**Hand-over note: sewer inspection crawler with its cable reel**

I visited a drain survey contractor whose crews run their own machines. Their depot repairs them with hand tools, and worn running gear, seals and cables are their largest bill. With similar firms we expect 300 sets a year. They want a mid-priced machine.

**In the pipe**
- Pipes of 300 to 500 mm. The camera must sit within 15 mm of the pipe's centre. The crew sets this before each run, without tools.
- It must look squarely at any point of the wall, and show the cable behind when backing out.
- Runs of 80 m, starting from a manhole 5 m deep.
- At least 20 m/min on the level, and slopes of 15 degrees.
- Grit and sewage, with up to 2 m of water over the machine.
- The cable and its ends must take a pull of 490 N. A dead crawler must come back without power.
- Distance shown within 0.5 m over 80 m. Their surface locators listen at 512 Hz.

**At the manhole**
- One person works there. The crawler must be able to hang on its cable with hands off.
- Supply is 100 to 240 V, often from a generator, in rain. A stop control must be within reach.
- Pictures go to the crew's tablet by Wi-Fi.

**Size and mass**
- Crawler: at most 15 kg, and 750 mm long without its cable.
- Reel without crawler, any handle down: at most 550 mm each way.
- Whole set: at most 40 kg. One person wheels it from the van, with the crawler carried on the reel.

---

**1. Loads from the pipe and the manhole**

I plan the crawler at 13.4 kg, which weighs 131 N. On 15° it needs 131 × 0.26 = 34 N. The 80 m of cable (5.2 kg, friction 0.5) add 51 × (0.26 + 0.48) = 38 N, so the climb takes 72 N. Hanging in the manhole, it loads the reel with 131 N.

**2. Wheels that follow the wall**

Tracks lose. Across a 33 mm belt placed 73 to 106 mm from the middle, a 300 mm pipe rises 25 mm, so a flat belt would ride on its edge. It also has more parts to wear out. I use four 152 mm wheels whose tread tapers from radius 76 to 62. In a 300 mm pipe the outer edge touches and the crown is about 2 mm off the wall. Each tyre is bonded to a milled rim and comes off with one M5 screw.

**3. One motor for each side**

- Four wheel motors would weigh 4 × 410 g, and a lifted wheel would waste its share. Two motors drive the front axles, and spur gears carry the torque to the rear. The crawler steers by skidding.
- The motors are 86 mm long and the hull's bay is 68 mm wide, so they lie lengthwise and drive through bevels. The ratio is 35 × 2 = 70.
- Each side gives 6.5 N m, so the crawler pulls 2 × 6.5 / 0.076 = 171 N against the 72 N needed.
- At 315°/s the wheels run 25 m/min. That takes 6.5 × 5.5 = 36 W a side from a 50 W motor.
- If one wheel takes the peak of 8.5 N m, its key presses the rim with 8.5 / 0.006 = 1,420 N on 8 × 1.5 mm, or 118 MPa. 6061-T6 yields near 275.
- The pinions run in their own bearings, so the gearheads see torque only.

**4. Power down 100 m of cable**

The two power cores have 2.97 Ω warm. At 24 V they could deliver at most 24² / (4 × 2.97) = 48 W, and the crawler needs about 185 W. At 56 V the limit is 264 W, still below 60 V DC. A bought 350 W supply feeds it. When the crawler is hauled in, its motors generate, so a 22 Ω resistor on the hull floor takes up to 38.3² / 22 = 67 W.

**5. Setting the camera's height**

- A motorised lift adds a sealed drive for something set once a pipe. It is set by hand.
- A parallelogram with 200 mm arms would move the head 40 mm fore and aft between the 300 and 500 mm settings. A scissor with arms of 200 and 250 mm, crossing at two fifths, stays level and moves less than 3 mm. The head's overhang therefore hardly changes.
- The lift rises 152 mm. Arms, rails and channel are 2.5 mm stainless sheet, running on acetal bushes.
- Two M5 wing knobs clamp a rubber pad. Low settings are the hard case: for a 350 mm pipe the slider moves only 0.2 mm per mm of rise, so 37 N of lifted weight pushes it with 185 N. At 0.5 N m each, the knobs press with 1,000 N and hold 500 N at a friction of 0.5.

**6. Looking at the whole wall**

A fixed wide lens sees joints at a slant. The head rolls ±180° and tilts ±90°, so it faces any point. Even if all its 1.3 kg sat 20 mm off an axis, that asks 0.26 N m. The gear motors give 0.8 (roll) and 0.65 N m (tilt). A knock makes tolerance rings in the gears slip at 1.5 and 1.2 N m before the gearheads suffer. A second camera looks back from the deck.

**7. Keeping the sewer out**

- Each axle has two lip seals with grease between, on a hardened, ground land of stainless 420.
- Covers that open for repair have O-rings in milled grooves.
- Hull and head are separate sealed rooms, filled with dry nitrogen and closed 0.2 bar below the air. Pressure sensors show a leak before the crawler goes in.

**8. A drum that holds the crawler**

- 100 m of 7.7 mm cable lie in six layers of 26 turns on a 160 mm core. Half the width would need 11 layers, and the hanging crawler would load the brake with 21 N m. Here it is 131 N × 0.122 m = 16 N m.
- A crank works without power. With locked wheels and all cable out on the level, the pull is about 0.6 × 131 + 32 = 111 N, or 65 N at the 150 mm crank with the drum's drag.
- A ratchet holds but can't slow the drum. A bronze shoe in a vee wheel does both, though its hold has no margin (part 12). 1.5 N m on its M6 lever press with 1.25 kN, and the 18° flanks multiply that by 3.2.
- A sprung pad always drags about 0.5 N m, so the drum hardly overruns.

**9. Laying and counting the cable**

A chain (17 to 22 teeth) turns a self-reversing screw of lead 10. The guide moves 7.73 mm a drum turn, one cable width. In the guide, a 36 mm knurled wheel turns a 600-pulse encoder, 0.19 mm a pulse. A 512 Hz coil sits in the stainless cable socket, which lets its field out.

**10. Making 300 a year**

- Hull, covers, housings and head: milled 6061. The volume doesn't pay for casting dies. Pockets get cutter radii, 10 mm in the hull.
- Reel panels and box: 2 mm 5052, laser-cut, the flanges bent with an inner radius of 2. Side plates: 4 mm 6061, laser-cut.
- Shafts, cable plug and socket: turned stainless.
- Gears: hobbed, C45 in the drive and brass in the head.
- Tyres: moulded rubber, since 1,200 a year carry a mould.
- Bought: motors, bevels, the head's steel pinions, slip rings, level-wind screw, castors, handle, supply, cameras, seals.

**11. Assembly and service**

1. Fit axles, gears and side covers to the hull, then the motor bracket, boards and lid.
2. Close, leak-test and fill the head on the bench, then screw it to the lift's top channel with four screws. The channel goes onto the scissor on the deck, and the wheels go on last.
3. Wind the cable on the drum. Build the reel lying on its box side. Drum and level wind stand in their bearings, then the crank side goes on.
4. Fit brake, back, handle, crank and electrical box.

The head's lead bows between the scissor arms. The encoder's lead hangs in a loop inside the reel. The cable unplugs at the crawler. Axle seals come out with a side cover (twelve screws), once its two wheels are off and the lift's rail is unscrewed from it.

**12. Check against the brief**

- Camera centring: met. Folded, it is 9 mm above the centre of a 300 mm pipe; a 500 mm pipe needs 120 mm of rise, and the lift reaches 166. The clamp's hold when slimy is to be tested.
- View of the wall: met. A guard round the front would hide a narrow strip low on each side and cross the low forward view, 25° under the line of sight when folded. So the 5 mm guard rod shields only the lower lamps when folded, and crosses under the fork, 55 mm behind the tilt axis, where the lens looks squarely at the wall. The fork has to stand the knocks and, as the crawler hangs nose down, its landing in the manhole: to be tested. For the landing the crew turns the lens fully to the side, since looking ahead its bezel lies only 1 mm behind the fork's tips. At a slant the camera housing's edge stands up to 10 mm ahead of them and takes the knocks itself: to be tested too. View rearward: met; the cable leaves its plug 14° below the rear camera's axis.
- 80 m plus 5 m: met. Three turns stay on the drum, leaving about 98 m.
- Speed: met on the tyres' crown, 25 m/min. In a 300 mm pipe their outer edges carry, at 20.5 m/min; that thin margin is to be tested. Since 1.4 mm of tread wear uses it up, a faster gear ratio has to be worked out.
- 15° slope: torque met. With about 6 N of drum drag, grip needs a friction of 78 / 127 = 0.61, to be tested. Part 8's 0.6 misses that even without slime, so the tyres have hard grit moulded into their tread.
- 2 m of water: to be tested. The seals see 0.4 bar with the underpressure.
- Grit and sewage: not shown. The life of seals, treads and bushes is to be tested, and the milled 6061, drawn bare beside stainless, needs an anodised coat.
- 490 N pull: the cable's own strength isn't specified yet and must be asked of its maker. The pull is to be tested on the potted and clamped ends, and on the screwed clamps that are to replace the potting. The strain relief's neck sees 9 MPa.
- Return without power: missed. Hauling up 15° adds (131 + 64) × 0.26 = 51 N to the level pull, and the bend into the manhole adds friction. At 0.5 it more than doubles the pull, so that bend needs a guide roller; how it is set and braced from above has to be worked out. Grit in the tread makes locked wheels drag more than part 8's 0.6: each 0.1 adds 13 N, or 19 N in a 300 mm pipe. There the tyres' edges stand on a 45° slope and press with 131 / 0.71 = 185 N, which already adds 0.6 × 54 = 32 N to part 8's pull.
- Hanging hands-off: missed. The brake needs a friction of 0.29; wet, the lever needs about 2.2 N m. That leaves no margin: a sprung pawl has to be worked out that holds the drum and catches a slipped crank, held off by hand for lowering and latched off only for the run in the pipe. Cranking the crawler up would take 184 N at a 90 mm crank, which is heavy; the 150 mm crank brings it to 16.5 / 0.15 = 110 N. If the cable runs over the manhole's edge, its pull can also drag or tip the 22 kg reel. The cable must run over an arm that is fixed to the reel and stands on the rim, which has to be worked out too.
- Distance: to be tested for slip. The cable's bow under the wheel shortens its inner side by about 2%, or 1.6 m over 80 m, so the count has to be calibrated on a measured length. 512 Hz: the coil sends it; its reach from 5 m down is to be tested with the crews' locators.
- Supply, stop and Wi-Fi: met, by a 100 to 240 V unit, a button within 0.5 m of the crank's grip that cuts the crawler's 56 V, and an access point in the box. Rain: missed; the vented box is only splash-proof. Mains needs a closed box and a rain-proof inlet; its cooling has to be worked out anew.
- Crawler: length met, 587 mm, or 597 with the lens at a slant. Mass 13.4 kg, an estimate to be weighed.
- Reel: met, about 450 × 491 × 500 mm, if the new arm folds or comes off to stay within 550 mm.
- Set: 35.2 kg, an estimate to be weighed. That leaves 4.8 kg for the arm, guide roller and other open points.
- Carried on the reel: met only if the handle is pulled fully out first, so that the cable socket passes under its grip. It can't be pushed right down while the crawler is on.
- Repair with hand tools: missed in part. Wheels come off with a hex key and the cable plug by hand. New tyres have to be bonded, so spare wheels bring theirs. A sealed room that was opened would need nitrogen, so the depot gets drying bags and a hand pump instead. But the cable ends are potted: screwed clamps with a rubber seal, which also hold the 490 N, have to be worked out.
- Price: not costed. That has to be done before release, against a price limit still to be asked of the buyer.
- Further weak spot: the head's lead has an estimated 6 mm of slack at full lift, so it needs a longer bow.

Open points, not yet in the model:
- Release waits for pawl, arm, box, guide roller, the cable ends' screwed clamps, gear ratio, anodising and the head's longer lead.

design.py (build123d, millimetres) builds the pieces and their assembly, and ends with product, the parts list, where each made piece names the folder of its shop programs. Its other words: bodies: what moves as one, the first standing still; joins: how the copies of a body hold; joints: a tree, each at 0 in the pose drawn; stops: copies that meet at the end of a range; loops: pins that close a linkage; couples: gears, screws, belts and cables; rolls: how it runs on the floor; cables: drawn only; order: each copy with the way it comes from, and how far; show: about six seconds of the product at work; along: threaded on before the wire is fixed; yearly: how many are made in a year; spec: the ratings, loads, sizes and flows of such a product; drives: what moves each axis; tools: tool points with their payload. Part 1 of 6:

FILE: design.py
"""Sewer inspection crawler with scissor lift and roll-and-tilt camera head, and its hand-cranked cable reel.

x runs across, the crawler drives toward -y, z is up.
"""
from contextlib import contextmanager
from math import acos, asin, atan2, cos, degrees, hypot, pi, radians, sin, sqrt, tan

from build123d import *


# ---------------------------------------------------------------- standards
PITCH = {2: 0.4, 2.5: 0.45, 3: 0.5, 4: 0.7, 5: 0.8, 6: 1, 8: 1.25, 10: 1}
CLEAR = {2: 2.4, 2.5: 2.9, 3: 3.4, 4: 4.5, 5: 5.5, 6: 6.6}
CAP_HEAD = {2: (3.8, 1.5), 3: (5.5, 2.5), 4: (7, 3), 5: (8.5, 4)}  # across, key
BUTTON_HEAD = {3: (5.7, 1.65, 2), 4: (7.6, 2.2, 2.5), 5: (9.5, 2.75, 3)}  # across, high, key
NUT = {3: (5.5, 2.4, 4), 4: (7, 3.2, 5), 5: (8, 4.7, 6.2), 6: (10, 5.2, 7)}  # across flats, high, high with its locking insert
BEARINGS = {"686": (6, 13, 5), "688": (8, 16, 5), "698": (8, 19, 6), "6800": (10, 19, 5), "6801": (12, 21, 5), "6804": (20, 32, 7), "6901": (12, 24, 6), "6902": (15, 28, 7)}
KEY_DEPTH, KEY_PLAY = {4: 2.5, 6: 3.5}, 0.04  # DIN 6885: depth in the shaft, play in the hub
CLINCH_HOLE, STANDOFF_HOLE, INSERT_HOLE = 5.4, 4.2, 4
CORD, GROOVE_W, GROOVE_DEPTH, LAND, NARROW_LAND = 1.5, 2, 1.15, 0.9, 0.8  # face seals: O-ring cord squeezed 23 %
GASKET, GASKET_FITTED = 1, 0.8
LEAD_IN, TIGHT, SNUG = 0.4, 0.02, 0.01  # the hole of a pressed pin is TIGHT under its size, a bearing's SNUG
FLOAT, END_PLAY = 0.1, 0.25  # along a shaft: between machined faces, and between sawn or bent ones
SIDES = (1, -1)
PX, NX, PY, NY, PZ, NZ = (1, 0, 0), (-1, 0, 0), (0, 1, 0), (0, -1, 0), (0, 0, 1), (0, 0, -1)

# ---------------------------------------------------------------- crawler: origin midway between the four wheels
TYRE_R, TYRE_EDGE_R, TYRE_W, CROWN_W, LUG_H, LUGS = 76, 62, 33, 13, 3.5, 24
RIM_R, RIM_EDGE_R, RIM_FLOOR, HUB_FACE, HUB_CAP_D, HUB_CAP_T = 60, 48.5, 14, 29.5, 26, 3
SPOKE_PAIRS, WINDOW_R0, WINDOW_R1 = 5, 17, 39
WHEEL_X, AXLE_Y = 73, 116
WHEEL_WASHER = (12.1, 18, 1.2)  # DIN 988 S: spreads the wheel screw's 5 kN to 45 MPa on the rim
CRAWLER_AT = (21, -1045, TYRE_R)

HULL_X, HULL_Y, HULL_Z, HULL_WALL, HULL_FLOOR, RIB_Z, HULL_CHAMFER = 43, 148, 35, 9, -30, -18, 8
BAY_X, BAY_Y, BAY_R = HULL_X - HULL_WALL, HULL_Y - HULL_WALL, 10
SINK_FLOOR, DUMP_Y, DUMP_SIZE, DUMP_HOLE, DUMP_LEADS = -25, 100, (20.7, 15.8, 5), 5.3, 10.2  # the brake resistor, a TO-247, on a thicker floor
SUMPS = ((-BAY_Y, -103, HULL_FLOOR), (-66, 30, HULL_FLOOR), (42, 120, SINK_FLOOR))  # the floor between the cross ribs
LID_T, LID_SCREW_IN, LID_PLAY = 4, 4, 0.3  # the play is to each side cover
DECK_X = HULL_X - LID_PLAY
DECK = HULL_Z + LID_T
LID_SCREWS = [(s * (HULL_X - LID_SCREW_IN), y) for s in SIDES for y in (-125, -72, -18, 18)] + [(s * 20, LID_SCREW_IN - HULL_Y) for s in SIDES]
HOUSING_SCREWS = [(s * (HULL_X - LID_SCREW_IN), y) for s in SIDES for y in (72, 125)] + [(s * 33, HULL_Y - LID_SCREW_IN) for s in SIDES]
COVER_X, COVER_Y, COVER_Z, COVER_CORNER, GEAR_BAY_X, BOSS_X, BOSS_D = 58, 153, 36, 10, 53, 78, 36
COVER_SCREWS = [(a * y, b * 31) for a in SIDES for b in SIDES for y in (33, 90)]
CORNER_SCREWS, CORNER_SINK = [(a * 141, b * 25) for a in SIDES for b in SIDES], 4  # sunk, to pass the cradle's pads
FOOT_X, FOOT_SCREWS = 52.3, (-79, -19, 41, 79)

MODULE, AXLE_TEETH, IDLER_TEETH, GEAR_W, GEAR_HUB = 1, 52, 60, 7, 1.5  # side trains
IDLER_YS = (-IDLER_TEETH * MODULE, 0, IDLER_TEETH * MODULE)
BEVEL_MODULE, PINION_TEETH, CROWN_TEETH, BEVEL_FACE = 1.25, 16, 32, 7
PINION_SHOULDER, PINION_TAIL, PINION_BACK, CROWN_SCREW, CROWN_HUB = 24, 39, 45, 15.5, 18.5  # from the apex
MOTOR_X, MOTOR_D, MOTOR_L, MOTOR_PCD = 17, 32, 86, 26  # gearhead 43 long, motor 43
PINION_TIP_D = MOTOR_PCD - CAP_HEAD[3][0] - 0.3  # the tips are turned down at the heel, so that the heads of the motor's screws pass
BRACKET_Y, BRACKET_T, BRACKET_SCREWS, BRACKET_SINK = PINION_SHOULDER - AXLE_Y, 25, (-86, -74.5), 5
MOTOR_Y, TENON_W, TENON_H, TENON_Y0 = BRACKET_Y + BRACKET_T, 10, 3, -100
INNER_BEARING_X, OUTER_BEARING_X, AXLE_SEAL_XS, AXLE_SEAL_W, AXLE_LAND_D, AXLE_END_X, CROWN_SEAT_X = 37, 54, (62, 68), 6, 15, 102, 25
AXLE_SEAL_D, SEAL_MOUTH_D, SEAL_LEAD_ANGLE = 25, 26, 30  # the seals' bore and its lead-in, to DIN 3760
AXLE_SHOULDER_X = WHEEL_X + RIM_FLOOR - WHEEL_WASHER[2]
BOARD_W, BOARD_L, BOARD_T, BOARD_Y, BOARD_HOLES, STANDOFFS = 62, 102, 1.6, 81, (36, 86), (5, 20)
MAIN_PLUGS = {"tether": (0, 44), "sonde": (25, 34), "rear camera": (-12, 25), "head": (11, 25), "power": (-8, -44), "control": (6, -44), "modem": (27.7, -22)}
DRIVE_PLUGS = {"power": (-3, -43), "control": (8.5, -44), "left motor": (24, -22), "right motor": (-24, -22), "brake resistor": (25.5, 35)}
MODEM_SIZE, MODEM_HOLES, MODEM_Y = (44, 22, 14), 37, BRACKET_Y + BRACKET_T / 2

SOCKET_Z, SOCKET_L, SOCKET_PCD, SOCKET_BORE, RING_THREAD, VALVE_AT, BLANKING_AT = 8, 82, 43, 20, 30, (29, 22), (26, -70)
PLUG_L, PLUG_COLLAR, RELIEF_L, RING_D, RING_L, RING_FLUTES = 76, 2.5, 74, 37, 18, 12
RING_FRONT, RING_THREAD_L, RING_CLIP_Z, CIRCLIP_GROOVE = -12.5, 6.5, 6, 1.3
NOSE_L, KEYED_L, KEYED_D, KEYED_FLAT, CONTACT_L = 13, 7.5, 24, 10.8, 5  # the flat on the plug's nose engages 2.5 before the pins
NOSE_RING_Z = 2.5 - NOSE_L
RELIEF_THREAD, RELIEF_NECK, RELIEF_TIP, PLUG_TAPPED = 14, 3, 17, 21
TETHER_D, TETHER_PULL, LEAD_D = 7.7, 490, 6
HOUSING_X, HOUSING_Y0, HOUSING_Y1, HOUSING_TOP, HOUSING_FLANGE, REAR_CAMERA_Z, GLAND_Z = 36, 62, 138, 91, 3, 69, 80
HOUSING_BAY, HOUSING_BAY_Y = (58, 45, 6), 91.5

# scissor lift: the arms cross at two fifths of their length, which keeps the top level
SHEET, BEND_R, BUSH_D, BUSH_FLANGE_D, PIN_D, LOW_SLOT_W, TOP_SLOT_W, SLOT_SPARE, WASHER_T = 2.5, 2.5, 8, 11, 6, 8.4, 8.8, 0.3, 0.5
SHOULDERS = {"Pivot screw": 4, "Low slide screw": 8, "Top slide screw": 12}
OUTER_ARM, INNER_ARM, CROSSING, ARM_W, ARM_END_R, NOTCH_R = 200, 250, 0.4, 24, 9, 7.5
PIVOT_Y, PIVOT_Z, RISE, RISE_FOLDED, RISE_FULL = 41, 67, 146, 14, 166
RAIL_X, OUTER_ARM_X, INNER_ARM_X, JOG, JOG_AT, JOG_ANGLE = HULL_X, 39.5, 36, 9, 192, 35  # the inner faces
RAIL_TOP, RAIL_Y0, RAIL_Y1, FOOT_Y0, FOOT_Y1, FOOT_EDGE = 74, -150, 50, -112, 85, 57.5
CHANNEL_X, CHANNEL_TOP, CHANNEL_LOW, CHANNEL_FRONT, CHANNEL_REAR = 51, 16.5, -14, -291, -38  # from the ear pin
KNOB_X, KNOB_THREAD, KNOB_WASHER_T, VENT_YS, SLIDER_L, ROD_COLLAR = 21, 5, 1, (-71, -96.5, -122, -147.5), 14, (13, 40, 64)
GUARD_D, GUARD_R, GUARD_X, GUARD_Z, GUARD_POST_Y, GUARD_BOSS = 5, 8, 56, 46, -55, 7
CLAMP_Y, CLAMP_L, CLAMP_T, CLAMP_SCREW_Z, CLAMP_TOP, CLAMP_LUG = -141, 14, 3, 10, 14, (-5, 4)  # heights from the guard's rod
GUARD_PATH = ((GUARD_X, -48, GUARD_Z), (GUARD_X, -209, GUARD_Z), (GUARD_X, -263, -8))


def scissor(rise):
    """y of the centre pin, the lower slider, the upper slider and the ear pin at that rise."""
    outer, inner = sqrt(OUTER_ARM**2 - rise**2), sqrt(INNER_ARM**2 - rise**2)
    centre = PIVOT_Y - CROSSING * outer
    return centre, centre - CROSSING * inner, PIVOT_Y - outer, centre + (1 - CROSSING) * inner


CENTRE_Y, LOW_SLIDER_Y, TOP_SLIDER_Y, EAR_Y = scissor(RISE)
LOW_SLOT = [scissor(rise)[1] for rise in (RISE_FOLDED, RISE_FULL)]
TOP_SLOT = [scissor(rise)[2] - scissor(rise)[3] for rise in (RISE_FOLDED, RISE_FULL)]

# ---------------------------------------------------------------- head: origin on the roll axis, in the face of the light plate
HEAD_AT = (0, -354.5, -28)  # from the ear pin
PLATE_T, LAMP_X, LAMP_Z, LAMP_CORNER, PLATE_WAIST, WINDOW_D, LAMP_D, LAMP_DEPTH = 4, 27, 44.5, 16, 39.5, 20, 22, 10
LAMPS = [(a * LAMP_X, b * LAMP_Z) for a in SIDES for b in SIDES]
PLATE_SCREWS = [(a * x, b * z) for a in SIDES for b in SIDES for x, z in ((13.5, 55.5), (36.5, 29))] + [(0, b * 40.5) for b in SIDES]
LAMP_Y0, LAMP_Y1, LAMP_CHAMFER, FIN_DEPTH, FIN_PITCH, FIN_GAP, FIN_GAPS = PLATE_T, 30, 3, 6, 4.6, 2.6, 16
LAMP_WAY, LAMP_SPUR, LAMP_TAB, LAMP_PLUG, WINDOW_SEAT_D, HEAT_PAD, HEAT_PAD_FITTED = 7, 5, 18, 14.4, 23.1, 2, 1.5
ROLL_X, ROLL_Z0, ROLL_Z1, ROLL_Y1, SPIGOT_Y, HEAD_PLATE_Y, HEAD_PLATE_T = 30, -36, 42, 54, 24, 64, 4
ROLL_BAY, ROLL_BAY_Z, WIRE_WAYS = (46, 59, 12), 6.5, ((15, 25), (-15, 25))
ROLL_SCREWS = [(s * 25.5, z) for s in SIDES for z in (-30, 37.5)]
HEAD_PORT, REAR_BAY_Y, RING_FLANGE, RING_SCREW_X = (37, 31), 42, (23, 2), 9
PORT_WAY_X, PORT_WAY_D, SENSOR_AT, SENSOR_SIZE = 18, 3, (17.5, 6), (7, 7, 3.5)  # the port's way into the bay, and the pressure sensor
CUP_D, CUP_BORE, CUP_L, CUP_Z, HEAD_GLAND = 25, 22, 25, 23.9, (-17.5, 10)  # folded, the lead rises over the slider rod on a radius of 20
CUP_BAY_DEPTH, CUP_BAY_TOP, CUP_SINK, GLAND_ROOM = 5, 19, 5, 17
HEAD_SCREWS = [(s * x, z) for s in SIDES for x, z in ((19.5, 27), (14, -30))]
LEAD_PLUG, CHEEK_PLUG, CHEEK_PLUG_Y = (18, 14, 6), (5, 16, 4.5), -50
ROLL_SEAL, ROTOR_SLEEVE, CLUTCH_T = (22, 30, 4), (9.8, 12.2, 6), 0.5
ROLL_BEARING_YS, ROLL_GEAR_Y, ROLL_CLIP_Y, ROLL_CLIP_GROOVE, SPINDLE_END, SLIP_RING_Y = (10, 23.4), 17, 22.1, 1.3, 31, 33
FINE_MODULE, SERVO_TEETH, ROLL_TEETH, TILT_IDLER_TEETH, TILT_TEETH, FINE_W = 0.8, 16, 50, 35, 42, 4
ROLL_MOTOR_Z = FINE_MODULE * (SERVO_TEETH + ROLL_TEETH) / 2
SERVO_D, SERVO_L, SERVO_HOLES, SERVO_WALL = 16, 56, 11, 2.5  # gearhead 26 long, motor 25, encoder 5
ROLL_HOME, THERMISTOR_AT, BARREL, MAGNET = (-17, -17), (17, -17), (3, 6), (4, 3)
FORK_Y0, FORK_ROOT, FORK_TIP, FORK_Z, DOME_Z, CHEEK_X0, CHEEK_X1, CHEEK_COVER_T, TIP_CHAMFER, ROOT_CHAMFER = -2, -44, -110.5, 27.5, 31, 25, 34, 9, (9, 11.5), 1.2
SPINDLE_FLANGE_D, SPINDLE_FLANGE_T, SPINDLE_PCD = 40, 4, 31
TILT_Y = -77
TILT_IDLER_Y = TILT_Y + FINE_MODULE * (TILT_TEETH + TILT_IDLER_TEETH) / 2
TILT_MOTOR_Y = TILT_IDLER_Y + FINE_MODULE * (TILT_IDLER_TEETH + SERVO_TEETH) / 2
TILT_MOTOR_X, CHEEK_BAY_R, CHEEK_BAY_END, CHEEK_BAY_DEPTH, TILT_HOME_R, CROSS_WAY_Y, CROSS_WAY_D = 29.5, 19, -26.5, 7.3, 14, -12.3, 7
TILT_BEARINGS, TILT_SEALS, TILT_SEAL_W, TILT_SEAL_X = {1: "688", -1: "6800"}, {1: 12, -1: 14}, 3, CHEEK_X0 + 0.8  # by cheek
CHEEK_SCREWS, CHEEK_SINK = [(y, s * 24.3) for s in SIDES for y in (-16, -58, -99)], 4.5
POD_X, POD_R, POD_FRONT, POD_FLAT, POD_SCREW_LEAN, POD_SCREW_SINK = 23, 31.5, -29.5, 6, 30, 17  # the set screw leans back from the top
POD_WIRE_X, POD_STEP_X, POD_SCREW_X, TILT_RING_XS, WIRE_SLEEVE = -6, -3.1, 3.5, (-14, -0.7), (3.8, 5, 7)  # the set screw lies outside the O-rings
BEZEL_T, BEZEL_CORNERS, SPOT_Z = 3, ((19.5, 19.5), (5.5, 28.5)), 20
BEZEL_SCREWS = [(a * 11, b * 19) for a in SIDES for b in SIDES] + [(a * 15.5, 0) for a in SIDES]  # the middle pair 4.5 further out, to pass the seal
WINDOW_T, WINDOW_SINK, LENS_WINDOW_D, SPOT_WINDOW_D = 1.5, 1.7, 17, 11
LIGHT_SEAT, LIGHT_SCREW_Z, CAMERA_W, CAMERA_L, LENS_D = 5, 12.5, 17, 12, 12
LIGHT_WAY_Z, LIGHT_WAY_W, LIGHT_WAY_DEPTH, LIGHT_PADS = 10.5, 6, 19.5, {"plus": (-7, 10.2), "minus": (-4.3, 9.9)}

# ---------------------------------------------------------------- reel: origin on the floor under the drum's axis
FRAME_X, SIDE_T, FRAME_Y0, FRAME_Y1, FRAME_Z0, FRAME_Z1, PANEL_T, PANEL_R, TAB_L = 145, 4, -286, 164, 99, 431, 2, 2, 18
SIDE_OUTLINE = ((-223, FRAME_Z1), (FRAME_Y0, 360), (FRAME_Y0, 119), (-262, FRAME_Z0), (145, FRAME_Z0), (FRAME_Y1, 117), (FRAME_Y1, FRAME_Z1))
BAR_W, BAR_T, BAR_SCREW = 40, 12, 14
LOW_ROW, TOP_ROW = FRAME_Z0 + PANEL_T + BAR_T / 2, FRAME_Z1 - PANEL_T - BAR_T / 2
CASTOR_X, CASTOR_YS, CASTOR_HOLES, CASTOR_R, CASTOR_W, CASTOR_TRAIL = 85, (-178.5, 77.5), (44, 55), 37.5, 28, 35
LOW_BARS, TOP_BARS = [y + s * CASTOR_HOLES[1] / 2 for y in CASTOR_YS for s in SIDES], (-144, 77)
LOW_TABS, TOP_TABS = ((-275, -228), (-129, 28), (127, 156)), ((-215, -166), (-122, 55), (99, 156))
LOW_TAB_SCREWS, TOP_TAB_SCREWS, RING_Y = (-260, -100, -2, 140), (-201, -67, 33, 138), -18
POST_Y, POST_Z, POST_SIZE, POST_SIDE_ZS, POST_BACK_ZS = 154, (120, 411), (12, 20), (131, 379), (143, 270, 402)
STIFFENER_ZS, STIFFENER_XS, STIFFENER_SIZE = (184, 346), (-103, 0, 103), (240, 6, 20)
BACK_TOP_XS, BACK_LOW_XS, BACK_SLOT_XS, BACK_SLOT_ZS = (-112, 0, 112), (-112, 112), (-112, -92, -20, 0, 20, 92, 112), (148, 219, 310, 381)
SIDE_VENT_Y, SIDE_VENT_Z, VENT_PITCH, VENT_SIZE = {1: -26, -1: 0}, 381, (50, 20), (40, 12)
CRADLE_YS, CRADLE_X, CRADLE_H, CRADLE_FOOT, CRADLE_SCREW_IN, CRADLE_SCREW_XS = (-190, 130), 65, 67, 28, 20, (-49, 0, 49)
PAD_SCREW_X, PAD_SCREW_Y, PAD_SCREW_ZS, PAD_T, PAD_LEAD_IN = 42, 11, (20, 60), 4, 3.5
HANDLE_X, HANDLE_Y, HANDLE_SLEEVE_TOP, HANDLE_GRIP_Z, HANDLE_CLAMP_ZS, HANDLE_SCREWS = 63, 179, 444, 604, (116, 385), ((40, 124), (40, 385))
CLIP_AT, SPARE_HOLE, SIDE_SPARE_AT, TOP_SPARE_AT = (-245, 255), 3.2, (-221, 408), (100, -213)

DRUM_X, DRUM_Z, DRUM_W, TURNS, LAYERS, CORE_D, CORE_T, FLANGE_D, FLANGE_T = -12.5, 255, 208, 26, 6, 160, 3, 270, 3  # drum and level wind have one middle
DRUM_X0, DRUM_X1 = DRUM_X - DRUM_W / 2, DRUM_X + DRUM_W / 2
TIE_D, HUB_L, HUB_PCD, SHAFT_D, JOURNAL_D, SHAFT_X0, SHAFT_X1, CORE_HOLE_X = 10, 20, 48, 22, 20, -147, 197, DRUM_X0 + 29
CORE_DOOR_D, CORE_DOOR_Z, ANCHOR_R, ANCHOR_ANGLE, ANCHOR_SCREW, ANCHOR_SIZE, ANCHOR_GROOVE = 24, 17, 48, 135, 9, (28, 24, 9), (8, 6.7)  # where the tether is made fast
TIE_PCD, HUB_SCREW_Z, CORE_SCREW_ZS, CORE_SINK = CORE_D - 2 * CORE_T - TIE_D, 13.5, (20, DRUM_W - 20), 0.1
BLOCK_W, BLOCK_T, BLOCK_HOLES, BRAKE_D, BRAKE_L, BRAKE_AT, SLIP_RING_HOLES = 46, 13, 27, 50, 24, 14, 36
BLOCK_SPIGOT, BRAKE_WHEEL_D, BRAKE_WHEEL_Z, BRAKE_PIN_Z, BRAKE_SINK = (28, 2), 30, (4, 20), 8, 2.5
VEE_ROOT_R, VEE_ROOT_W, VEE_FLANK, SHOE_R, SHOE_T, SHOE_W, SHOE_HORN, SHOE_BACK, SHOE_CORNER = 11.5, 3, 18, 12.5, 6, 20, 8.5, 17, 3
BRAKE_PAD_T, DRAG_SPRING, DRAG_TURNS, DRAG_WAVES = 1.5, (22.5, 27.5, 0.4), 3, 4
BRAKE_THREAD, BRAKE_SCREW_L, BRAKE_REACH, BRAKE_GAP = 6, 16, 26, 0.4
BRAKE_ON = -360 * BRAKE_GAP / PITCH[BRAKE_THREAD]
CRANK_X, CRANK_R, CRANK_ANGLE, CRANK_HUB_L, CRANK_NECK, CRANK_ARM_T, CRANK_PIN = 175, 150, 210, 28, (26, 7), 12, 14
GRIP_L, GRIP_D, GRIP_BORE, GRIP_SHOULDER = 39, 19, 13.5, 30
CHAIN_PITCH, CHAIN_X, DRUM_SPROCKET, SCREW_SPROCKET = 6.35, 121, 17, 22  # 04C chain
WIND_Y, WIND_Z, WIND_D, WIND_LEAD, WIND_STROKE, WIND_BLOCK, WIND_BLOCK_HOLES = -186, 379, 10, 10, 200, (20, 44, 10), 31  # 89.9 pitches round both sprockets
WIND_SPAN, CARRIAGE_SLOPE, ROD_D = 80, 20.5, 10
ROD_Y, ROD_Z = WIND_Y - WIND_SPAN * cos(radians(CARRIAGE_SLOPE)), WIND_Z - WIND_SPAN * sin(radians(CARRIAGE_SLOPE))

# carriage: origin on the guide rod, y back toward the screw
CARRIAGE_W, CARRIAGE_Y0, CARRIAGE_Y1, CARRIAGE_T, CARRIAGE_TOP, CARRIAGE_H = 44, -38, 110, 3, -11, 48
WALL_X, WALL_T, WALL_Y0, WALL_Y1, WALL_SCREW_YS, BLOCK_SCREW, FOLLOWER_SCREW = 13, 5, -14, 86, (-4, 64), 10, 8
UPRIGHTS = [(s * 14, y) for s in SIDES for y in (-30, 102)]
UPRIGHT_D, ROLLER_D, ROLLER_YS, ROLLER_Z, METER_D, METER_AT, ENCODER_D, ENCODER_PCD = 19, 26, (4, 66), -45, 36, (35, -8), 38, 28
SLEEVE_D, ROD_BLOCK_W, GUIDE_L = 6, 20, 42

BOX_X1, BOX_DEPTH, BOX_Y0, BOX_Y1, BOX_Z0, BOX_Z1, BOX_RIM, BOX_SCREW_IN = -FRAME_X - SIDE_T, 48, -191, 98, 131, 350, 17, 9
BOX_X0, BOX_YM, BOX_ZM, BOX_XM = BOX_X1 - BOX_DEPTH, (BOX_Y0 + BOX_Y1) / 2, (BOX_Z0 + BOX_Z1) / 2, BOX_X1 - BOX_DEPTH / 2
RIM_SCREWS, STRIP_SCREW_Z = [(BOX_YM + y, z) for y in (-120, 0, 120) for z in (BOX_Z0 + BOX_SCREW_IN, BOX_Z1 - BOX_SCREW_IN)], 50
BOX_LID_SCREWS = RIM_SCREWS + [(y, BOX_ZM + s * STRIP_SCREW_Z) for y in (BOX_Y0 + BOX_SCREW_IN, BOX_Y1 - BOX_SCREW_IN) for s in SIDES]
BOX_SCREWS, EARTH_AT, LID_EARTH_AT, LEAD_HOLE = ((-160, 222), (-130, 324), (66, 222), (20, 324)), (45, 240), (45, 262), (-166, 318)
FAN_Z, FAN_HOLES, ANTENNA_Z, ANTENNA_SCREW_Z, STOP_Z, INLET_Z, SWITCH_Y = 160, 32, 264, 245, 304, 235, 52
FAN_MAT, FAN_MAT_FITTED = 3, 2
SUPPLY_SIZE, SUPPLY_AT, SUPPLY_HOLES = (220, 62, 31), (-52, 182), 212
REEL_BOARD, REEL_BOARD_AT, REEL_BOARD_HOLES, REEL_STANDOFF, REEL_MODEM_AT = (100, 70), (-100, 272), (90, 60), 8, (-20, 312)
REEL_PLUGS = {"supply": (42, -12), "tether": (42, 14), "modem": (28, -28), "fan": (-43, 16), "encoder": (-43, -12)}


# ================================================================ features
def across(x):
    """The sketch plane (y, z) at x; it faces +x."""
    return Plane.YZ.offset(x)


def facing(y):
    """The sketch plane (x, z) at y; it faces -y."""
    return Plane.XZ.offset(-y)


def level(z):
    return Plane.XY.offset(z)


def polar(r, angle):
    return r * cos(radians(angle)), r * sin(radians(angle))


def circle_of(d, count, start=45):
    return [polar(d / 2, start + k * 360 / count) for k in range(count)]


def corners(w, h):
    return [(a * w / 2, b * h / 2) for a in SIDES for b in SIDES]


def half_section(points):
    """The face through (r, z) points; a third number chamfers that corner."""
    outline = []
    for k, p in enumerate(points):
        here = Vector(p[0], 0, p[1])
        if len(p) == 2:
            outline.append(here)
        else:
            outline += [here + (Vector(q[0], 0, q[1]) - here).normalized() * p[2] for q in (points[k - 1], points[(k + 1) % len(points)])]
    return Face(Wire.make_polygon(outline))


def turned(*points, mode=Mode.ADD):
    revolve(half_section(points), Axis.Z, mode=mode)


def bored(spots, into, *profile):
    """A stepped hole at each spot: profile is (diameter, depth) from the mouth inward."""
    tool = Solid.revolve(half_section([(0, profile[0][1]), *((d / 2, z) for d, z in profile), (0, profile[-1][1])]), 360, Axis.Z)
    add([Plane(p, z_dir=into).location * tool for p in spots], mode=Mode.SUBTRACT)


def holes(spots, into, d, depth):
    bored(spots, into, (d, 0), (d, depth))


def seat(spots, into, d, depth, *beyond):
    """A fitted bore with its lead-in."""
    bored(spots, into, (d + 2 * LEAD_IN, 0), (d, LEAD_IN), (d, depth), *beyond)


def bearing_seat(size):
    """Its bore and depth."""
    return round(BEARINGS[size][1] - SNUG, 2), BEARINGS[size][2]


def tapped(spots, into, d, depth):
    """A blind thread, with the tap drill two pitches deeper."""
    core = d - PITCH[d]
    bored(spots, into, (d, 0), (d, depth), (core, depth), (core, depth + 2 * PITCH[d]))


def countersink_d(d, under=0.0):
    """For an ISO 10642 head that lies so far under the face."""
    return round(2.24 * d + 2 * under, 2)


def countersunk(spots, into, d, depth, under=0.0):
    head = countersink_d(d, under)
    bored(spots, into, (head, 0), (CLEAR[d], (head - CLEAR[d]) / 2), (CLEAR[d], depth))


def counterbored(spots, into, d, head, sink, depth):
    bored(spots, into, (head, 0), (head, sink), (CLEAR[d], sink), (CLEAR[d], depth))


def block(x0, x1, y0, y1, z0, z1, mode=Mode.ADD):
    with Locations(((x0 + x1) / 2, (y0 + y1) / 2, (z0 + z1) / 2)):
        Box(abs(x1 - x0), abs(y1 - y0), abs(z1 - z0), mode=mode)


def rod(start, along, d, length, mode=Mode.ADD):
    with Locations(Plane(start, z_dir=along).location):
        Cylinder(d / 2, length, align=(Align.CENTER, Align.CENTER, Align.MIN), mode=mode)


def hexagon(z, af, height, mode=Mode.ADD):
    extrude(level(z) * Face(Wire.make_polygon([(*p, 0) for p in circle_of(af / cos(pi / 6), 6, 0)])), height, dir=PZ, mode=mode)


def rounded(w, h, r, at=(0, 0)):
    with BuildSketch() as s:
        with Locations(at):
            RectangleRounded(w, h, r)
    return s.sketch


def band(outline, inner, outer):
    """The strip that runs round an outline, between two distances from it."""
    wire = outline.faces()[0].outer_wire()
    return Face(wire.offset_2d(outer), [wire.offset_2d(inner)])


def groove(plane, outline, into, land=LAND):
    extrude(plane * band(outline, land, land + GROOVE_W), GROOVE_DEPTH, dir=into, mode=Mode.SUBTRACT)


def keyway(d, w, z0, z1):
    """In a shaft along z, on its +x side."""
    with BuildSketch() as s:
        with Locations((0, (z0 + z1) / 2)):
            SlotOverall(z1 - z0, w, rotation=90)
    extrude(across(d / 2 - KEY_DEPTH[w]) * s.sketch, 2 * w, dir=PX, mode=Mode.SUBTRACT)


def keyway_top(d, w):
    return d / 2 - KEY_DEPTH[w] + w + 0.2


def hub_keyway(d, w, z0, z1):
    block(0, keyway_top(d, w), -(w + KEY_PLAY) / 2, (w + KEY_PLAY) / 2, z0, z1, Mode.SUBTRACT)


def flank(module, teeth, backlash):
    """(radius, half the tooth's angle) along an involute flank of 20 degrees, from root to tip."""
    pitch = module * teeth / 2
    base, root, tip = pitch * cos(radians(20)), pitch - 1.25 * module, pitch + module
    involute = lambda r: tan(acos(base / r)) - acos(base / r)
    half = lambda r: degrees((pi * module / 2 - backlash) / (2 * pitch) + involute(pitch) - involute(max(r, base)))
    start = base if base > root + 0.1 else root
    return [(r, half(r)) for r in sorted({root, start, (start + tip) / 2, tip})]


def gear_outline(module, teeth):
    """A spur gear with a tooth on +x."""
    side, edges = flank(module, teeth, 0.08 * module), []
    for k in range(teeth):
        up, down = ([polar(r, k * 360 / teeth + s * a) for r, a in side] for s in (-1, 1))
        for points in (up, down):
            edges += [Edge.make_line(*points[:2])] * (len(side) == 4) + [Edge.make_three_point_arc(*points[-3:])]
        edges += [Edge.make_line(up[-1], down[-1]), Edge.make_line(down[0], polar(side[0][0], (k + 1) * 360 / teeth - side[0][1]))]
    return Face(Wire(edges))


def flange(start, end, out, up, t, r, length, angle=90):
    """Bends a flange toward up from the sheet's edge start-end, which lies in its face on the outside of the bend."""
    start, out, up = Vector(start), Vector(out), Vector(up)
    spot = lambda radius, a, on=0: start + up * (r + t) + (out * sin(radians(a)) - up * cos(radians(a))) * radius + (out * cos(radians(a)) + up * sin(radians(a))) * on
    arcs = [Edge.make_three_point_arc(*(spot(radius, a) for a in (0, angle / 2, angle))) for radius in (r, r + t)]
    leg = Wire.make_polygon([spot(r, angle), spot(r, angle, length), spot(r + t, angle, length), spot(r + t, angle)], close=False)
    run = Vector(end) - start
    extrude(Face(Wire([*arcs, *leg.edges(), Edge.make_line(spot(r, 0), spot(r + t, 0))])), run.length, dir=run.normalized())


# ================================================================ crawler: hull and wheel drive
def hull_bay():
    return rounded(2 * BAY_X, 2 * BAY_Y, BAY_R)


def housing_bay():
    return rounded(*HOUSING_BAY, (0, HOUSING_BAY_Y))


def gear_bay():
    """The room of one side's five gears."""
    with BuildSketch() as s:
        with Locations(*((y, 0) for y in IDLER_YS)):
            Circle(MODULE * (IDLER_TEETH + 2) / 2 + 0.6)
        with Locations((AXLE_Y, 0), (-AXLE_Y, 0)):
            Circle(MODULE * (AXLE_TEETH + 2) / 2 + 0.6)
        fillet([v for v in s.vertices() if abs(v.Y) > 1], 10)
    return s.sketch


def tenon(play=0.0):
    """Stands on the hull's rib: its flanks guide the motor bracket, and its round end stops it with both pinions in mesh."""
    with BuildSketch() as s:
        with Locations((0, (TENON_Y0 + BRACKET_SCREWS[1]) / 2 + TENON_W / 4)):
            SlotOverall(BRACKET_SCREWS[1] - TENON_Y0 + TENON_W / 2, TENON_W + play, rotation=90)
    return s.sketch


def make_hull():
    with BuildPart() as p:
        Box(2 * HULL_X, 2 * HULL_Y, 2 * HULL_Z)
        chamfer(p.edges().filter_by(Axis.X).group_by(Axis.Z)[0], HULL_CHAMFER)
        extrude(level(RIB_Z) * hull_bay(), HULL_Z - RIB_Z, mode=Mode.SUBTRACT)
        for y0, y1, floor in SUMPS:
            extrude(level(floor) * rounded(2 * BAY_X, y1 - y0, BAY_R, (0, (y0 + y1) / 2)), RIB_Z - floor, mode=Mode.SUBTRACT)
        tapped([(0, DUMP_Y, SINK_FLOOR)], NZ, 3, 6)
        extrude(level(RIB_Z) * tenon(), TENON_H)
        groove(level(HULL_Z), hull_bay(), NZ, NARROW_LAND)
        tapped([(x, y, HULL_Z) for x, y in LID_SCREWS + HOUSING_SCREWS], NZ, 3, 8)
        tapped([(0, y, RIB_Z + TENON_H) for y in BRACKET_SCREWS], NZ, 4, 13.5)
        tapped([(x, BOARD_Y + y, RIB_Z) for x, y in corners(*BOARD_HOLES)], NZ, 3, 7)
        for s in SIDES:
            depth = HULL_X - INNER_BEARING_X
            seat([(s * HULL_X, y, 0) for y in (AXLE_Y, -AXLE_Y)], (-s, 0, 0), bearing_seat("6901")[0], depth, (21, depth), (21, HULL_WALL))
            seat([(s * HULL_X, y, 0) for y in IDLER_YS], (-s, 0, 0), 8, 6)
            tapped([(s * HULL_X, y, z) for y, z in COVER_SCREWS + CORNER_SCREWS], (-s, 0, 0), 3, 5.8)
        seat([(0, HULL_Y, SOCKET_Z)], NY, 26, HULL_WALL)
        tapped([(x, HULL_Y, SOCKET_Z + z) for x, z in circle_of(SOCKET_PCD, 4)], NY, 3, 5.8)
        holes([(VALVE_AT[0], HULL_Y, VALVE_AT[1])], NY, 5, 16)
    return p.part


def make_side_cover():
    """Closes one gear train and carries the outer bearings; each axle has two seals, with grease between them, behind a narrow grit gap."""
    with BuildPart() as p:
        with BuildSketch(across(HULL_X)) as outline:
            Rectangle(2 * COVER_Y, 2 * COVER_Z)
            chamfer(outline.vertices(), COVER_CORNER)
        extrude(amount=COVER_X - HULL_X)
        chamfer(p.edges().group_by(Axis.X)[-1], 1)
        for y in (AXLE_Y, -AXLE_Y):
            rod((COVER_X, y, 0), PX, BOSS_D, BOSS_X - COVER_X)
        extrude(across(HULL_X) * gear_bay(), GEAR_BAY_X - HULL_X, dir=PX, mode=Mode.SUBTRACT)
        groove(across(HULL_X), gear_bay(), PX, NARROW_LAND)
        pad = HULL_X + GEAR_HUB + GEAR_W + 0.1
        for y in IDLER_YS:
            rod((pad, y, 0), PX, 11.4, GEAR_BAY_X - pad)
        holes([(pad, y, 0) for y in IDLER_YS], PX, 8.02, 4.5)
        bearing, seal = OUTER_BEARING_X + BEARINGS["6902"][2] - GEAR_BAY_X, AXLE_SEAL_XS[1] + AXLE_SEAL_W - GEAR_BAY_X
        lead_in = (SEAL_MOUTH_D - AXLE_SEAL_D) / 2 / tan(radians(SEAL_LEAD_ANGLE))
        seat([(GEAR_BAY_X, y, 0) for y in (AXLE_Y, -AXLE_Y)], PX, bearing_seat("6902")[0], bearing, (SEAL_MOUTH_D, bearing), (AXLE_SEAL_D, bearing + lead_in), (AXLE_SEAL_D, seal),
             (AXLE_LAND_D + 0.5, seal), (AXLE_LAND_D + 0.5, BOSS_X - GEAR_BAY_X))
        holes([(HULL_X, y, z) for y, z in COVER_SCREWS], PX, CLEAR[3], COVER_X - HULL_X)
        counterbored([(COVER_X, y, z) for y, z in CORNER_SCREWS], NX, 3, 6, CORNER_SINK, COVER_X - HULL_X)
        tapped([(FOOT_X, y, COVER_Z) for y in sorted({s * y for s in SIDES for y in FOOT_SCREWS})], NZ, 3, 6.3)  # it serves left and right
    return p.part


def make_lid():
    with BuildPart() as p:
        block(-DECK_X, DECK_X, -HULL_Y, HULL_Y, HULL_Z, DECK)
        countersunk([(x, y, DECK) for x, y in LID_SCREWS], NZ, 3, LID_T)
        holes([(x, y, DECK) for x, y in HOUSING_SCREWS], NZ, CLEAR[3], LID_T)
        holes([(*BLANKING_AT, DECK)], NZ, 5, LID_T)
        extrude(level(HULL_Z) * rounded(HOUSING_BAY[0] - 4, HOUSING_BAY[1] - 4, 4, (0, HOUSING_BAY_Y)), LID_T, mode=Mode.SUBTRACT)  # fingers reach the main board's sockets
    return p.part


def light_outline(margin=0.0):
    """The camera's light board, and with a margin its recess."""
    half = [(6.5, -7.5), (6.5, 7.5), (0, SPOT_Z)]
    with BuildSketch() as s:
        Polygon(*half, *((-x, -z) for x, z in half), align=None)
        offset(amount=3.5 + margin)
    return s.sketch


def camera_recess(face):
    """Room for a camera, its light board and that board's wires, and the groove of the bezel's O-ring; face is the plane that the bezel lies on."""
    inward = -face.z_dir
    with BuildSketch() as way:
        with Locations((POD_WIRE_X, LIGHT_WAY_Z / 2)):
            SlotCenterToCenter(LIGHT_WAY_Z, LIGHT_WAY_W, rotation=90)
    extrude(face * light_outline(0.5), LIGHT_SEAT, dir=inward, mode=Mode.SUBTRACT)
    extrude(face * rounded(CAMERA_W + 0.2, CAMERA_W + 0.2, 2.6), LIGHT_SEAT + CAMERA_L, dir=inward, mode=Mode.SUBTRACT)
    extrude(face * way.sketch, LIGHT_WAY_DEPTH, dir=inward, mode=Mode.SUBTRACT)
    groove(face, light_outline(0.5), inward)
    tapped([face.from_local_coords((0, s * LIGHT_SCREW_Z, -LIGHT_SEAT)) for s in SIDES], inward, 2, 4.2)
    tapped([face.from_local_coords(q) for q in BEZEL_SCREWS], inward, 2.5, 6)


REAR_FACE = Plane((0, HOUSING_Y1, REAR_CAMERA_Z), x_dir=PZ, z_dir=PY)
POD_FACE = facing(POD_FRONT)


def make_rear_housing():
    """Holds the rear camera; the head lead leaves by its front."""
    with BuildPart() as p:
        block(-DECK_X, DECK_X, HOUSING_Y0 - 3, HULL_Y, DECK, DECK + HOUSING_FLANGE)
        extrude(level(DECK) * rounded(2 * HOUSING_X, HOUSING_Y1 - HOUSING_Y0, 2, (0, (HOUSING_Y0 + HOUSING_Y1) / 2)), HOUSING_TOP - DECK)
        chamfer(p.edges().group_by(Axis.Z)[-1], 1)
        extrude(level(DECK) * housing_bay(), HOUSING_TOP - DECK - 4, mode=Mode.SUBTRACT)
        groove(level(DECK), housing_bay(), PZ)
        camera_recess(REAR_FACE)
        holes([REAR_FACE.from_local_coords((POD_WIRE_X, 0))], NY, WIRE_SLEEVE[1], 25)
        holes([(0, HOUSING_Y0, GLAND_Z)], PY, 10, 8)
        holes([(x, y, DECK) for x, y in HOUSING_SCREWS], PZ, CLEAR[3], HOUSING_FLANGE)
    return p.part

def make_motor_bracket():
    """Carries each bevel pinion in two bearings, so that the gear motors give torque only."""
    (front, w), (rear, _) = bearing_seat("6801"), bearing_seat("6800")
    tail = PINION_TAIL - PINION_SHOULDER
    with BuildPart() as p:
        block(0.5 - BAY_X, BAY_X - 0.5, BRACKET_Y, MOTOR_Y, RIB_Z, -RIB_Z)
        extrude(level(RIB_Z) * tenon(0.04), TENON_H + 0.2, mode=Mode.SUBTRACT)
        for s in SIDES:
            seat([(s * MOTOR_X, BRACKET_Y, 0)], PY, front, w, (rear + 0.4, w), (rear + 0.4, tail), (rear, tail), (rear, tail + w), (16.05, tail + w), (16.05, BRACKET_T))
            holes([(s * MOTOR_X + x, MOTOR_Y, z) for x, z in circle_of(MOTOR_PCD, 4)], NY, CLEAR[3], BRACKET_T)
        counterbored([(0, y, -RIB_Z) for y in BRACKET_SCREWS], NZ, 4, 7.5, BRACKET_SINK, -2 * RIB_Z)
        tapped([(s * MODEM_HOLES / 2, MODEM_Y, -RIB_Z) for s in SIDES], NZ, 3, 5)
    return p.part


GEAR_KEY, WHEEL_KEY, GEAR_KEY_L, CROWN_KEY_L = HULL_X + 0.2, WHEEL_X + RIM_FLOOR + 1, 8, 10


def make_axle(driven=False, stock=0.0):
    """z is the distance from the crawler's middle. The front axles carry the crown gears. The seals' land is hardened, and ground from its stock."""
    gear_face = HULL_X + GEAR_HUB + GEAR_W
    end, collar, land = CROWN_SEAT_X if driven else INNER_BEARING_X - 1.5, OUTER_BEARING_X - FLOAT, AXLE_LAND_D / 2 + stock
    with BuildPart() as p:
        turned((0, end), (6, end, 0.5), (6, gear_face), (9, gear_face, 0.3), (9, collar, 0.3), (land, collar), (land, AXLE_SHOULDER_X, 0.6),
               (5.98, AXLE_SHOULDER_X), (5.98, AXLE_END_X, 0.5), (0, AXLE_END_X))
        tapped([(0, 0, AXLE_END_X)], NZ, 5, 12)
        keyway(12, 4, GEAR_KEY - 2, GEAR_KEY + GEAR_KEY_L + 2)  # the square-ended keys bear over their whole length
        keyway(12, 4, WHEEL_KEY, WHEEL_KEY + 12)
        if driven:
            keyway(12, 4, CROWN_SEAT_X - 3, CROWN_SEAT_X + CROWN_KEY_L + 2)
    return p.part


def make_front_axle():
    return make_axle(driven=True)


def make_rear_axle():
    return make_axle()


def make_axle_gear():
    with BuildPart() as p:
        extrude(level(GEAR_HUB) * gear_outline(MODULE, AXLE_TEETH), GEAR_W, dir=PZ)
        rod((0, 0, 0), PZ, 16, GEAR_HUB)
        seat([(0, 0, GEAR_HUB + GEAR_W)], NZ, 12.02, GEAR_HUB + GEAR_W)
        hub_keyway(12, 4, 0, GEAR_HUB + GEAR_W)
    return p.part


def make_idler_gear():
    d, w = bearing_seat("698")
    with BuildPart() as p:
        extrude(gear_outline(MODULE, IDLER_TEETH), GEAR_W, dir=PZ)
        seat([(0, 0, GEAR_W)], NZ, d, w, (16, w), (16, GEAR_W))
        holes([(x, y, 0) for x, y in circle_of(38, 6, 0)], PZ, 11, GEAR_W)
    return p.part


def make_idler_pin():
    """Pressed into the hull and shut in by the side cover, which its free end dowels."""
    with BuildPart() as p:
        turned((0, -5.5), (4.015, -5.5, 0.5), (4.015, 0), (5.5, 0), (5.5, GEAR_HUB + 1), (3.995, GEAR_HUB + 1), (3.995, 12, 0.5), (0, 12))
    return p.part


def spoke_window(wide):
    """One opening between swept spokes."""
    with BuildSketch() as s:
        if wide:
            first, second = (polar(WINDOW_R0, 27), polar(28, 21), polar(WINDOW_R1, 26)), (polar(WINDOW_R0, 46), polar(28, 48), polar(WINDOW_R1, 59))
            with BuildLine():
                ThreePointArc(*first)
                ThreePointArc(*second)
                RadiusArc(first[2], second[2], -WINDOW_R1)
                Line(first[0], second[0])
            make_face()
            fillet(s.vertices(), 2.1)
        else:
            with BuildLine(mode=Mode.PRIVATE):
                middle = ThreePointArc(polar(WINDOW_R0 + 2.5, 0), polar(28, -1), polar(WINDOW_R1 - 2.7, 5))
            SlotArc(middle, 5.4)
    return s.sketch


def make_rim():
    with BuildPart() as p:
        turned((6.01, RIM_FLOOR, LEAD_IN), (43, RIM_FLOOR), (54, 0), (RIM_R, 0), (RIM_R, CROWN_W), (RIM_EDGE_R, TYRE_W), (WINDOW_R1 + 0.5, TYRE_W),
               (WINDOW_R0 - 1, TYRE_W - 1.5), (HUB_CAP_D / 2 + 0.5, TYRE_W - 1.5), (HUB_CAP_D / 2 + 0.5, HUB_FACE), (6.01, HUB_FACE))
        for wide in (False, True):
            window = spoke_window(wide)
            extrude([window.rotate(Axis.Z, k * 360 / SPOKE_PAIRS).faces()[0] for k in range(SPOKE_PAIRS)], TYRE_W, dir=PZ, mode=Mode.SUBTRACT)
        hub_keyway(12, 4, RIM_FLOOR, HUB_FACE)
    return p.part


def make_tyre():
    """The tread tapers outward, to lie in the curve of the pipe; hard grit is moulded into it."""
    tread = lambda down: [(TYRE_R - down, 0), (TYRE_R - down, CROWN_W), (TYRE_EDGE_R - down, TYRE_W)]
    with BuildPart() as p:
        turned((RIM_R + 0.05, 0), *tread(0), (RIM_EDGE_R + 0.05, TYRE_W), (RIM_R + 0.05, CROWN_W))
        gap = Solid.revolve(half_section([*tread(LUG_H), (TYRE_R + 1, TYRE_W), (TYRE_R + 1, 0)]), 180 / LUGS, Axis.Z)
        add([gap.rotate(Axis.Z, (k + 0.25) * 360 / LUGS) for k in range(LUGS)], mode=Mode.SUBTRACT)
    return p.part


def make_hub_cap():
    with BuildPart() as p:
        turned((CLEAR[5] / 2, 0), (HUB_CAP_D / 2, 0), (HUB_CAP_D / 2, HUB_CAP_T, 0.8), (6, HUB_CAP_T), (6, HUB_CAP_T - 1), (CLEAR[5] / 2, HUB_CAP_T - 1))
    return p.part


# ================================================================ tether socket and plug: z points away from the hull
def make_socket():
    """Its stainless barrel lets out the field of the sonde coil inside; its D-shaped mouth takes the plug one way only."""
    r, thread, floor = SOCKET_BORE / 2, RING_THREAD / 2, SOCKET_L - KEYED_L - 0.3
    with BuildPart() as p:
        turned((r, -7), (12.97, -7, 0.6), (12.97, -4.5), (11.82, -4.5), (11.82, -2.5), (12.97, -2.5), (12.97, 0), (26, 0), (26, 5, 0.5), (14, 5), (14, 29), (17.5, 29, 1),
               (17.5, SOCKET_L - 13, 0.5), (13.8, SOCKET_L - 13), (13.8, SOCKET_L - 10), (thread, SOCKET_L - 10), (thread, SOCKET_L, 1),
               (KEYED_FLAT, SOCKET_L), (KEYED_FLAT, floor), (r, floor, 0.6))
        with BuildSketch(level(floor)) as mouth:
            Circle(KEYED_D / 2)
            with Locations((KEYED_FLAT + 2, 0)):
                Rectangle(4, KEYED_D, mode=Mode.SUBTRACT)
            fillet([v for v in mouth.vertices() if v.X > 0], 2.1)
        extrude(amount=SOCKET_L - floor, mode=Mode.SUBTRACT)
        holes([(x, y, 0) for x, y in circle_of(SOCKET_PCD, 4)], PZ, CLEAR[3], 5)
    return p.part


def make_plug_body():
    """Both inserts are potted with their contacts square to the flat. A circlip keeps the lock ring on."""
    nose, keyed, thread, mouth = SOCKET_BORE / 2 - 0.03, KEYED_D / 2 - 0.08, RELIEF_THREAD / 2, RELIEF_THREAD / 2 + 0.1
    with BuildPart() as p:
        turned((7, -NOSE_L), (nose, -NOSE_L, 0.5), (nose, NOSE_RING_Z - 1), (8.82, NOSE_RING_Z - 1), (8.82, NOSE_RING_Z + 1), (nose, NOSE_RING_Z + 1), (nose, -KEYED_L), (keyed, -KEYED_L, 0.6),
               (keyed, 0), (13.5, 0), (13.5, PLUG_COLLAR), (12, PLUG_COLLAR), (12, RING_CLIP_Z), (11.45, RING_CLIP_Z), (11.45, RING_CLIP_Z + CIRCLIP_GROOVE), (12, RING_CLIP_Z + CIRCLIP_GROOVE), (12, 14),
               (10, PLUG_L, 0.5), (mouth, PLUG_L, LEAD_IN), (mouth, PLUG_L - RELIEF_NECK), (thread, PLUG_L - RELIEF_NECK), (thread, PLUG_L - PLUG_TAPPED),
               (6.25, PLUG_L - PLUG_TAPPED), (6.25, 3), (7, 3))
        block(KEYED_FLAT - 0.1, KEYED_D, -10, 10, -NOSE_L, 0, Mode.SUBTRACT)
        for s in SIDES:
            block(-10, 10, s * 9.5, s * 13, PLUG_L - 38, PLUG_L - 8, Mode.SUBTRACT)  # spanner flats
    return p.part


def make_lock_ring():
    """Its plain mouth lets the plug's flat engage before the thread does."""
    top, thread = RING_FRONT + RING_L, RING_THREAD / 2
    with BuildPart() as p:
        turned((thread + 0.3, RING_FRONT), (RING_D / 2, RING_FRONT, 0.5), (RING_D / 2, top, 2), (12.2, top), (12.2, PLUG_COLLAR), (thread + 0.4, PLUG_COLLAR), (thread + 0.4, 0), (thread, 0),
               (thread, -RING_THREAD_L), (thread + 0.3, -RING_THREAD_L))
        holes([(x, y, RING_FRONT) for x, y in circle_of(RING_D + 5, RING_FLUTES, 0)], PZ, 7, RING_L)
    return p.part


def make_strain_relief():
    """The tether and its aramid braid are potted in its bore; an O-ring in its neck seals the thread."""
    with BuildPart() as p:
        turned((4.25, -RELIEF_TIP), (RELIEF_THREAD / 2, -RELIEF_TIP, 0.9), (RELIEF_THREAD / 2, -RELIEF_NECK), (5.9, -RELIEF_NECK), (5.9, 0), (11, 0), (11, 7), (9, 7),
               (9, 24), (8.2, 24), (7.2, RELIEF_L, 0.6), (4.25, RELIEF_L, 0.6))
        with BuildSketch():
            Circle(12)
            RegularPolygon(9.75, 6, major_radius=False, mode=Mode.SUBTRACT)
        extrude(amount=7, mode=Mode.SUBTRACT)
    return p.part


# ================================================================ scissor lift and guard
def make_rail(side=1):
    edge = RAIL_X + SHEET + BEND_R
    low = COVER_Z + SHEET + BEND_R
    with BuildPart() as p:
        with BuildSketch(across(RAIL_X)) as web:
            with Locations(((RAIL_Y0 + RAIL_Y1) / 2, (low + RAIL_TOP) / 2)):
                Rectangle(RAIL_Y1 - RAIL_Y0, RAIL_TOP - low)
            fillet(web.vertices().group_by(Axis.Y)[-1], 3)
            with Locations(((sum(LOW_SLOT) - SLOT_SPARE) / 2, PIVOT_Z)):
                SlotOverall(LOW_SLOT[1] - LOW_SLOT[0] + BUSH_D + SLOT_SPARE, LOW_SLOT_W, mode=Mode.SUBTRACT)
            with Locations((scissor(RISE_FOLDED)[0], RAIL_TOP)):  # takes the centre pin's head when folded
                SlotOverall(16, 13, rotation=90, mode=Mode.SUBTRACT)
        extrude(amount=SHEET)
        block(edge, FOOT_EDGE, FOOT_Y0, FOOT_Y1, COVER_Z, COVER_Z + SHEET)
        flange((edge, FOOT_Y0, COVER_Z), (edge, RAIL_Y1, COVER_Z), NX, PZ, SHEET, BEND_R, 1)
        holes([(RAIL_X, PIVOT_Y, PIVOT_Z)], PX, BUSH_D, SHEET)
        holes([(RAIL_X, GUARD_POST_Y, GUARD_Z)], PX, CLEAR[4], SHEET)
        holes([(RAIL_X, CLAMP_Y, GUARD_Z + CLAMP_SCREW_Z)], PX, 4, SHEET)
        holes([(FOOT_X, y, COVER_Z) for y in FOOT_SCREWS], PZ, CLEAR[3], SHEET)
        if side < 0:
            mirror(about=Plane.YZ, mode=Mode.REPLACE)
    return p.part


def make_left_rail():
    return make_rail(1)


def make_right_rail():
    return make_rail(-1)


def arm_outline(length, pin_r):
    """An arm along x, notched where it folds down on a pin of that radius at the other arm's foot."""
    taper, (along, aside) = 22, polar(PIVOT_Y - LOW_SLOT[0], -degrees(asin(RISE_FOLDED / length)))
    with BuildSketch() as s:
        Polygon((0, -ARM_END_R), (taper, -ARM_W / 2), (length - taper, -ARM_W / 2), (length, -ARM_END_R),
                (length, ARM_END_R), (length - taper, ARM_W / 2), (taper, ARM_W / 2), (0, ARM_END_R), align=None)
        with Locations((0, 0), (length, 0)):
            Circle(ARM_END_R)
        with Locations((along, aside + pin_r - NOTCH_R)):
            Circle(NOTCH_R, mode=Mode.SUBTRACT)
    return s.sketch


def make_outer_arm():
    """Folded, it lies on the lower slide bush: that is the lift's stop."""
    centre = CROSSING * OUTER_ARM
    with BuildPart() as p:
        extrude(arm_outline(OUTER_ARM, BUSH_FLANGE_D / 2), SHEET, dir=PZ)
        holes([(0, 0, 0)], PZ, 4.1, SHEET)
        holes([(centre, 0, 0), (OUTER_ARM, 0, 0)], PZ, BUSH_D, SHEET)
        holes([(centre + x, y, 0) for x, y in corners(12, 14)], PZ, 3.5, SHEET)
    return p.part


def make_inner_arm(side=1):
    """Jogged outward at its upper end, to fold down beside the rear housing."""
    run, middle = JOG / tan(radians(JOG_ANGLE)), BEND_R + SHEET / 2
    line = ((-20, 0), (JOG_AT, 0), (JOG_AT + run, JOG), (INNER_ARM + 20, JOG))
    shift = SHEET * tan(radians(JOG_ANGLE / 2))
    with BuildPart() as p:
        with BuildSketch(facing(ARM_W)) as edge_on:
            Polygon(*line, *((x - shift, z + SHEET) for x, z in line[::-1]), align=None)
            for x, z, r in ((JOG_AT, 0, middle + SHEET / 2), (JOG_AT - shift, SHEET, BEND_R), (JOG_AT + run, JOG, BEND_R), (JOG_AT + run - shift, JOG + SHEET, middle + SHEET / 2)):
                fillet(edge_on.vertices().sort_by_distance((x, z, 0))[0], r)
        extrude(amount=2 * ARM_W, dir=NY)
        extrude(arm_outline(INNER_ARM, 5), JOG + SHEET, dir=PZ, mode=Mode.INTERSECT)
        holes([(x, 0, 0) for x in (0, CROSSING * INNER_ARM, INNER_ARM)], PZ, 4.1, JOG + SHEET)
        if side < 0:
            mirror(about=Plane.XY, mode=Mode.REPLACE)
    return p.part


def make_left_inner_arm():
    return make_inner_arm(1)


def make_right_inner_arm():
    return make_inner_arm(-1)


def make_tie(d, length, thread, depth):
    """A round bar, tapped at both ends."""
    with BuildPart() as p:
        turned((0, 0), (d / 2, 0, 0.3), (d / 2, length, 0.3), (0, length))
        tapped([(0, 0, 0)], PZ, thread, depth)
        tapped([(0, 0, length)], NZ, thread, depth)
    return p.part


def make_pivot_rod():
    return make_tie(8, 2 * OUTER_ARM_X, 4, 8)


def make_slider_rod():
    d, z0, z1 = ROD_COLLAR
    with BuildPart() as p:
        add(make_tie(8, 2 * INNER_ARM_X, 4, 8))
        turned((3, z0), (d / 2, z0, 0.5), (d / 2, z1, 0.5), (3, z1))
    return p.part


def make_bush(gap, d, sleeve):
    """A sleeve through one sheet, shut in by its screw; its flange keeps the next sheet off."""
    bore, rim, spacer = PIN_D / 2 + 0.05, BUSH_FLANGE_D / 2, gap - END_PLAY
    with BuildPart() as p:
        turned((bore, 0), (rim, 0), (rim, spacer), (d / 2, spacer), (d / 2, spacer + sleeve, 0.3), (bore, spacer + sleeve))
    return p.part


PIVOT_GAP, SLIDE_GAP = RAIL_X - OUTER_ARM_X - SHEET, RAIL_X - INNER_ARM_X - SHEET


def make_pivot_bush():
    return make_bush(PIVOT_GAP, BUSH_D + 0.08, SHEET)


def make_slide_bush():
    return make_bush(SLIDE_GAP, BUSH_D, SHEET + 0.8)


def make_slider():
    """The knobs draw its rubber pad up against the top channel, which sets the height. Folded, it bridges the motor cup."""
    half, top = OUTER_ARM_X - 0.1, CHANNEL_TOP - SHEET - GASKET_FITTED
    with BuildPart() as p:
        block(-half, half, -SLIDER_L / 2, SLIDER_L / 2, -6, top)
        with BuildSketch(facing(0)):
            with Locations((0, CUP_Z + HEAD_AT[2] - 5)):
                SlotCenterToCenter(10, CUP_D + 1.5, rotation=90)
        extrude(amount=SLIDER_L, both=True, mode=Mode.SUBTRACT)
        for s in SIDES:
            tapped([(s * half, 0, 0)], (-s, 0, 0), 4, 10)
        tapped([(s * KNOB_X, 0, top) for s in SIDES], NZ, KNOB_THREAD, 10)
    return p.part
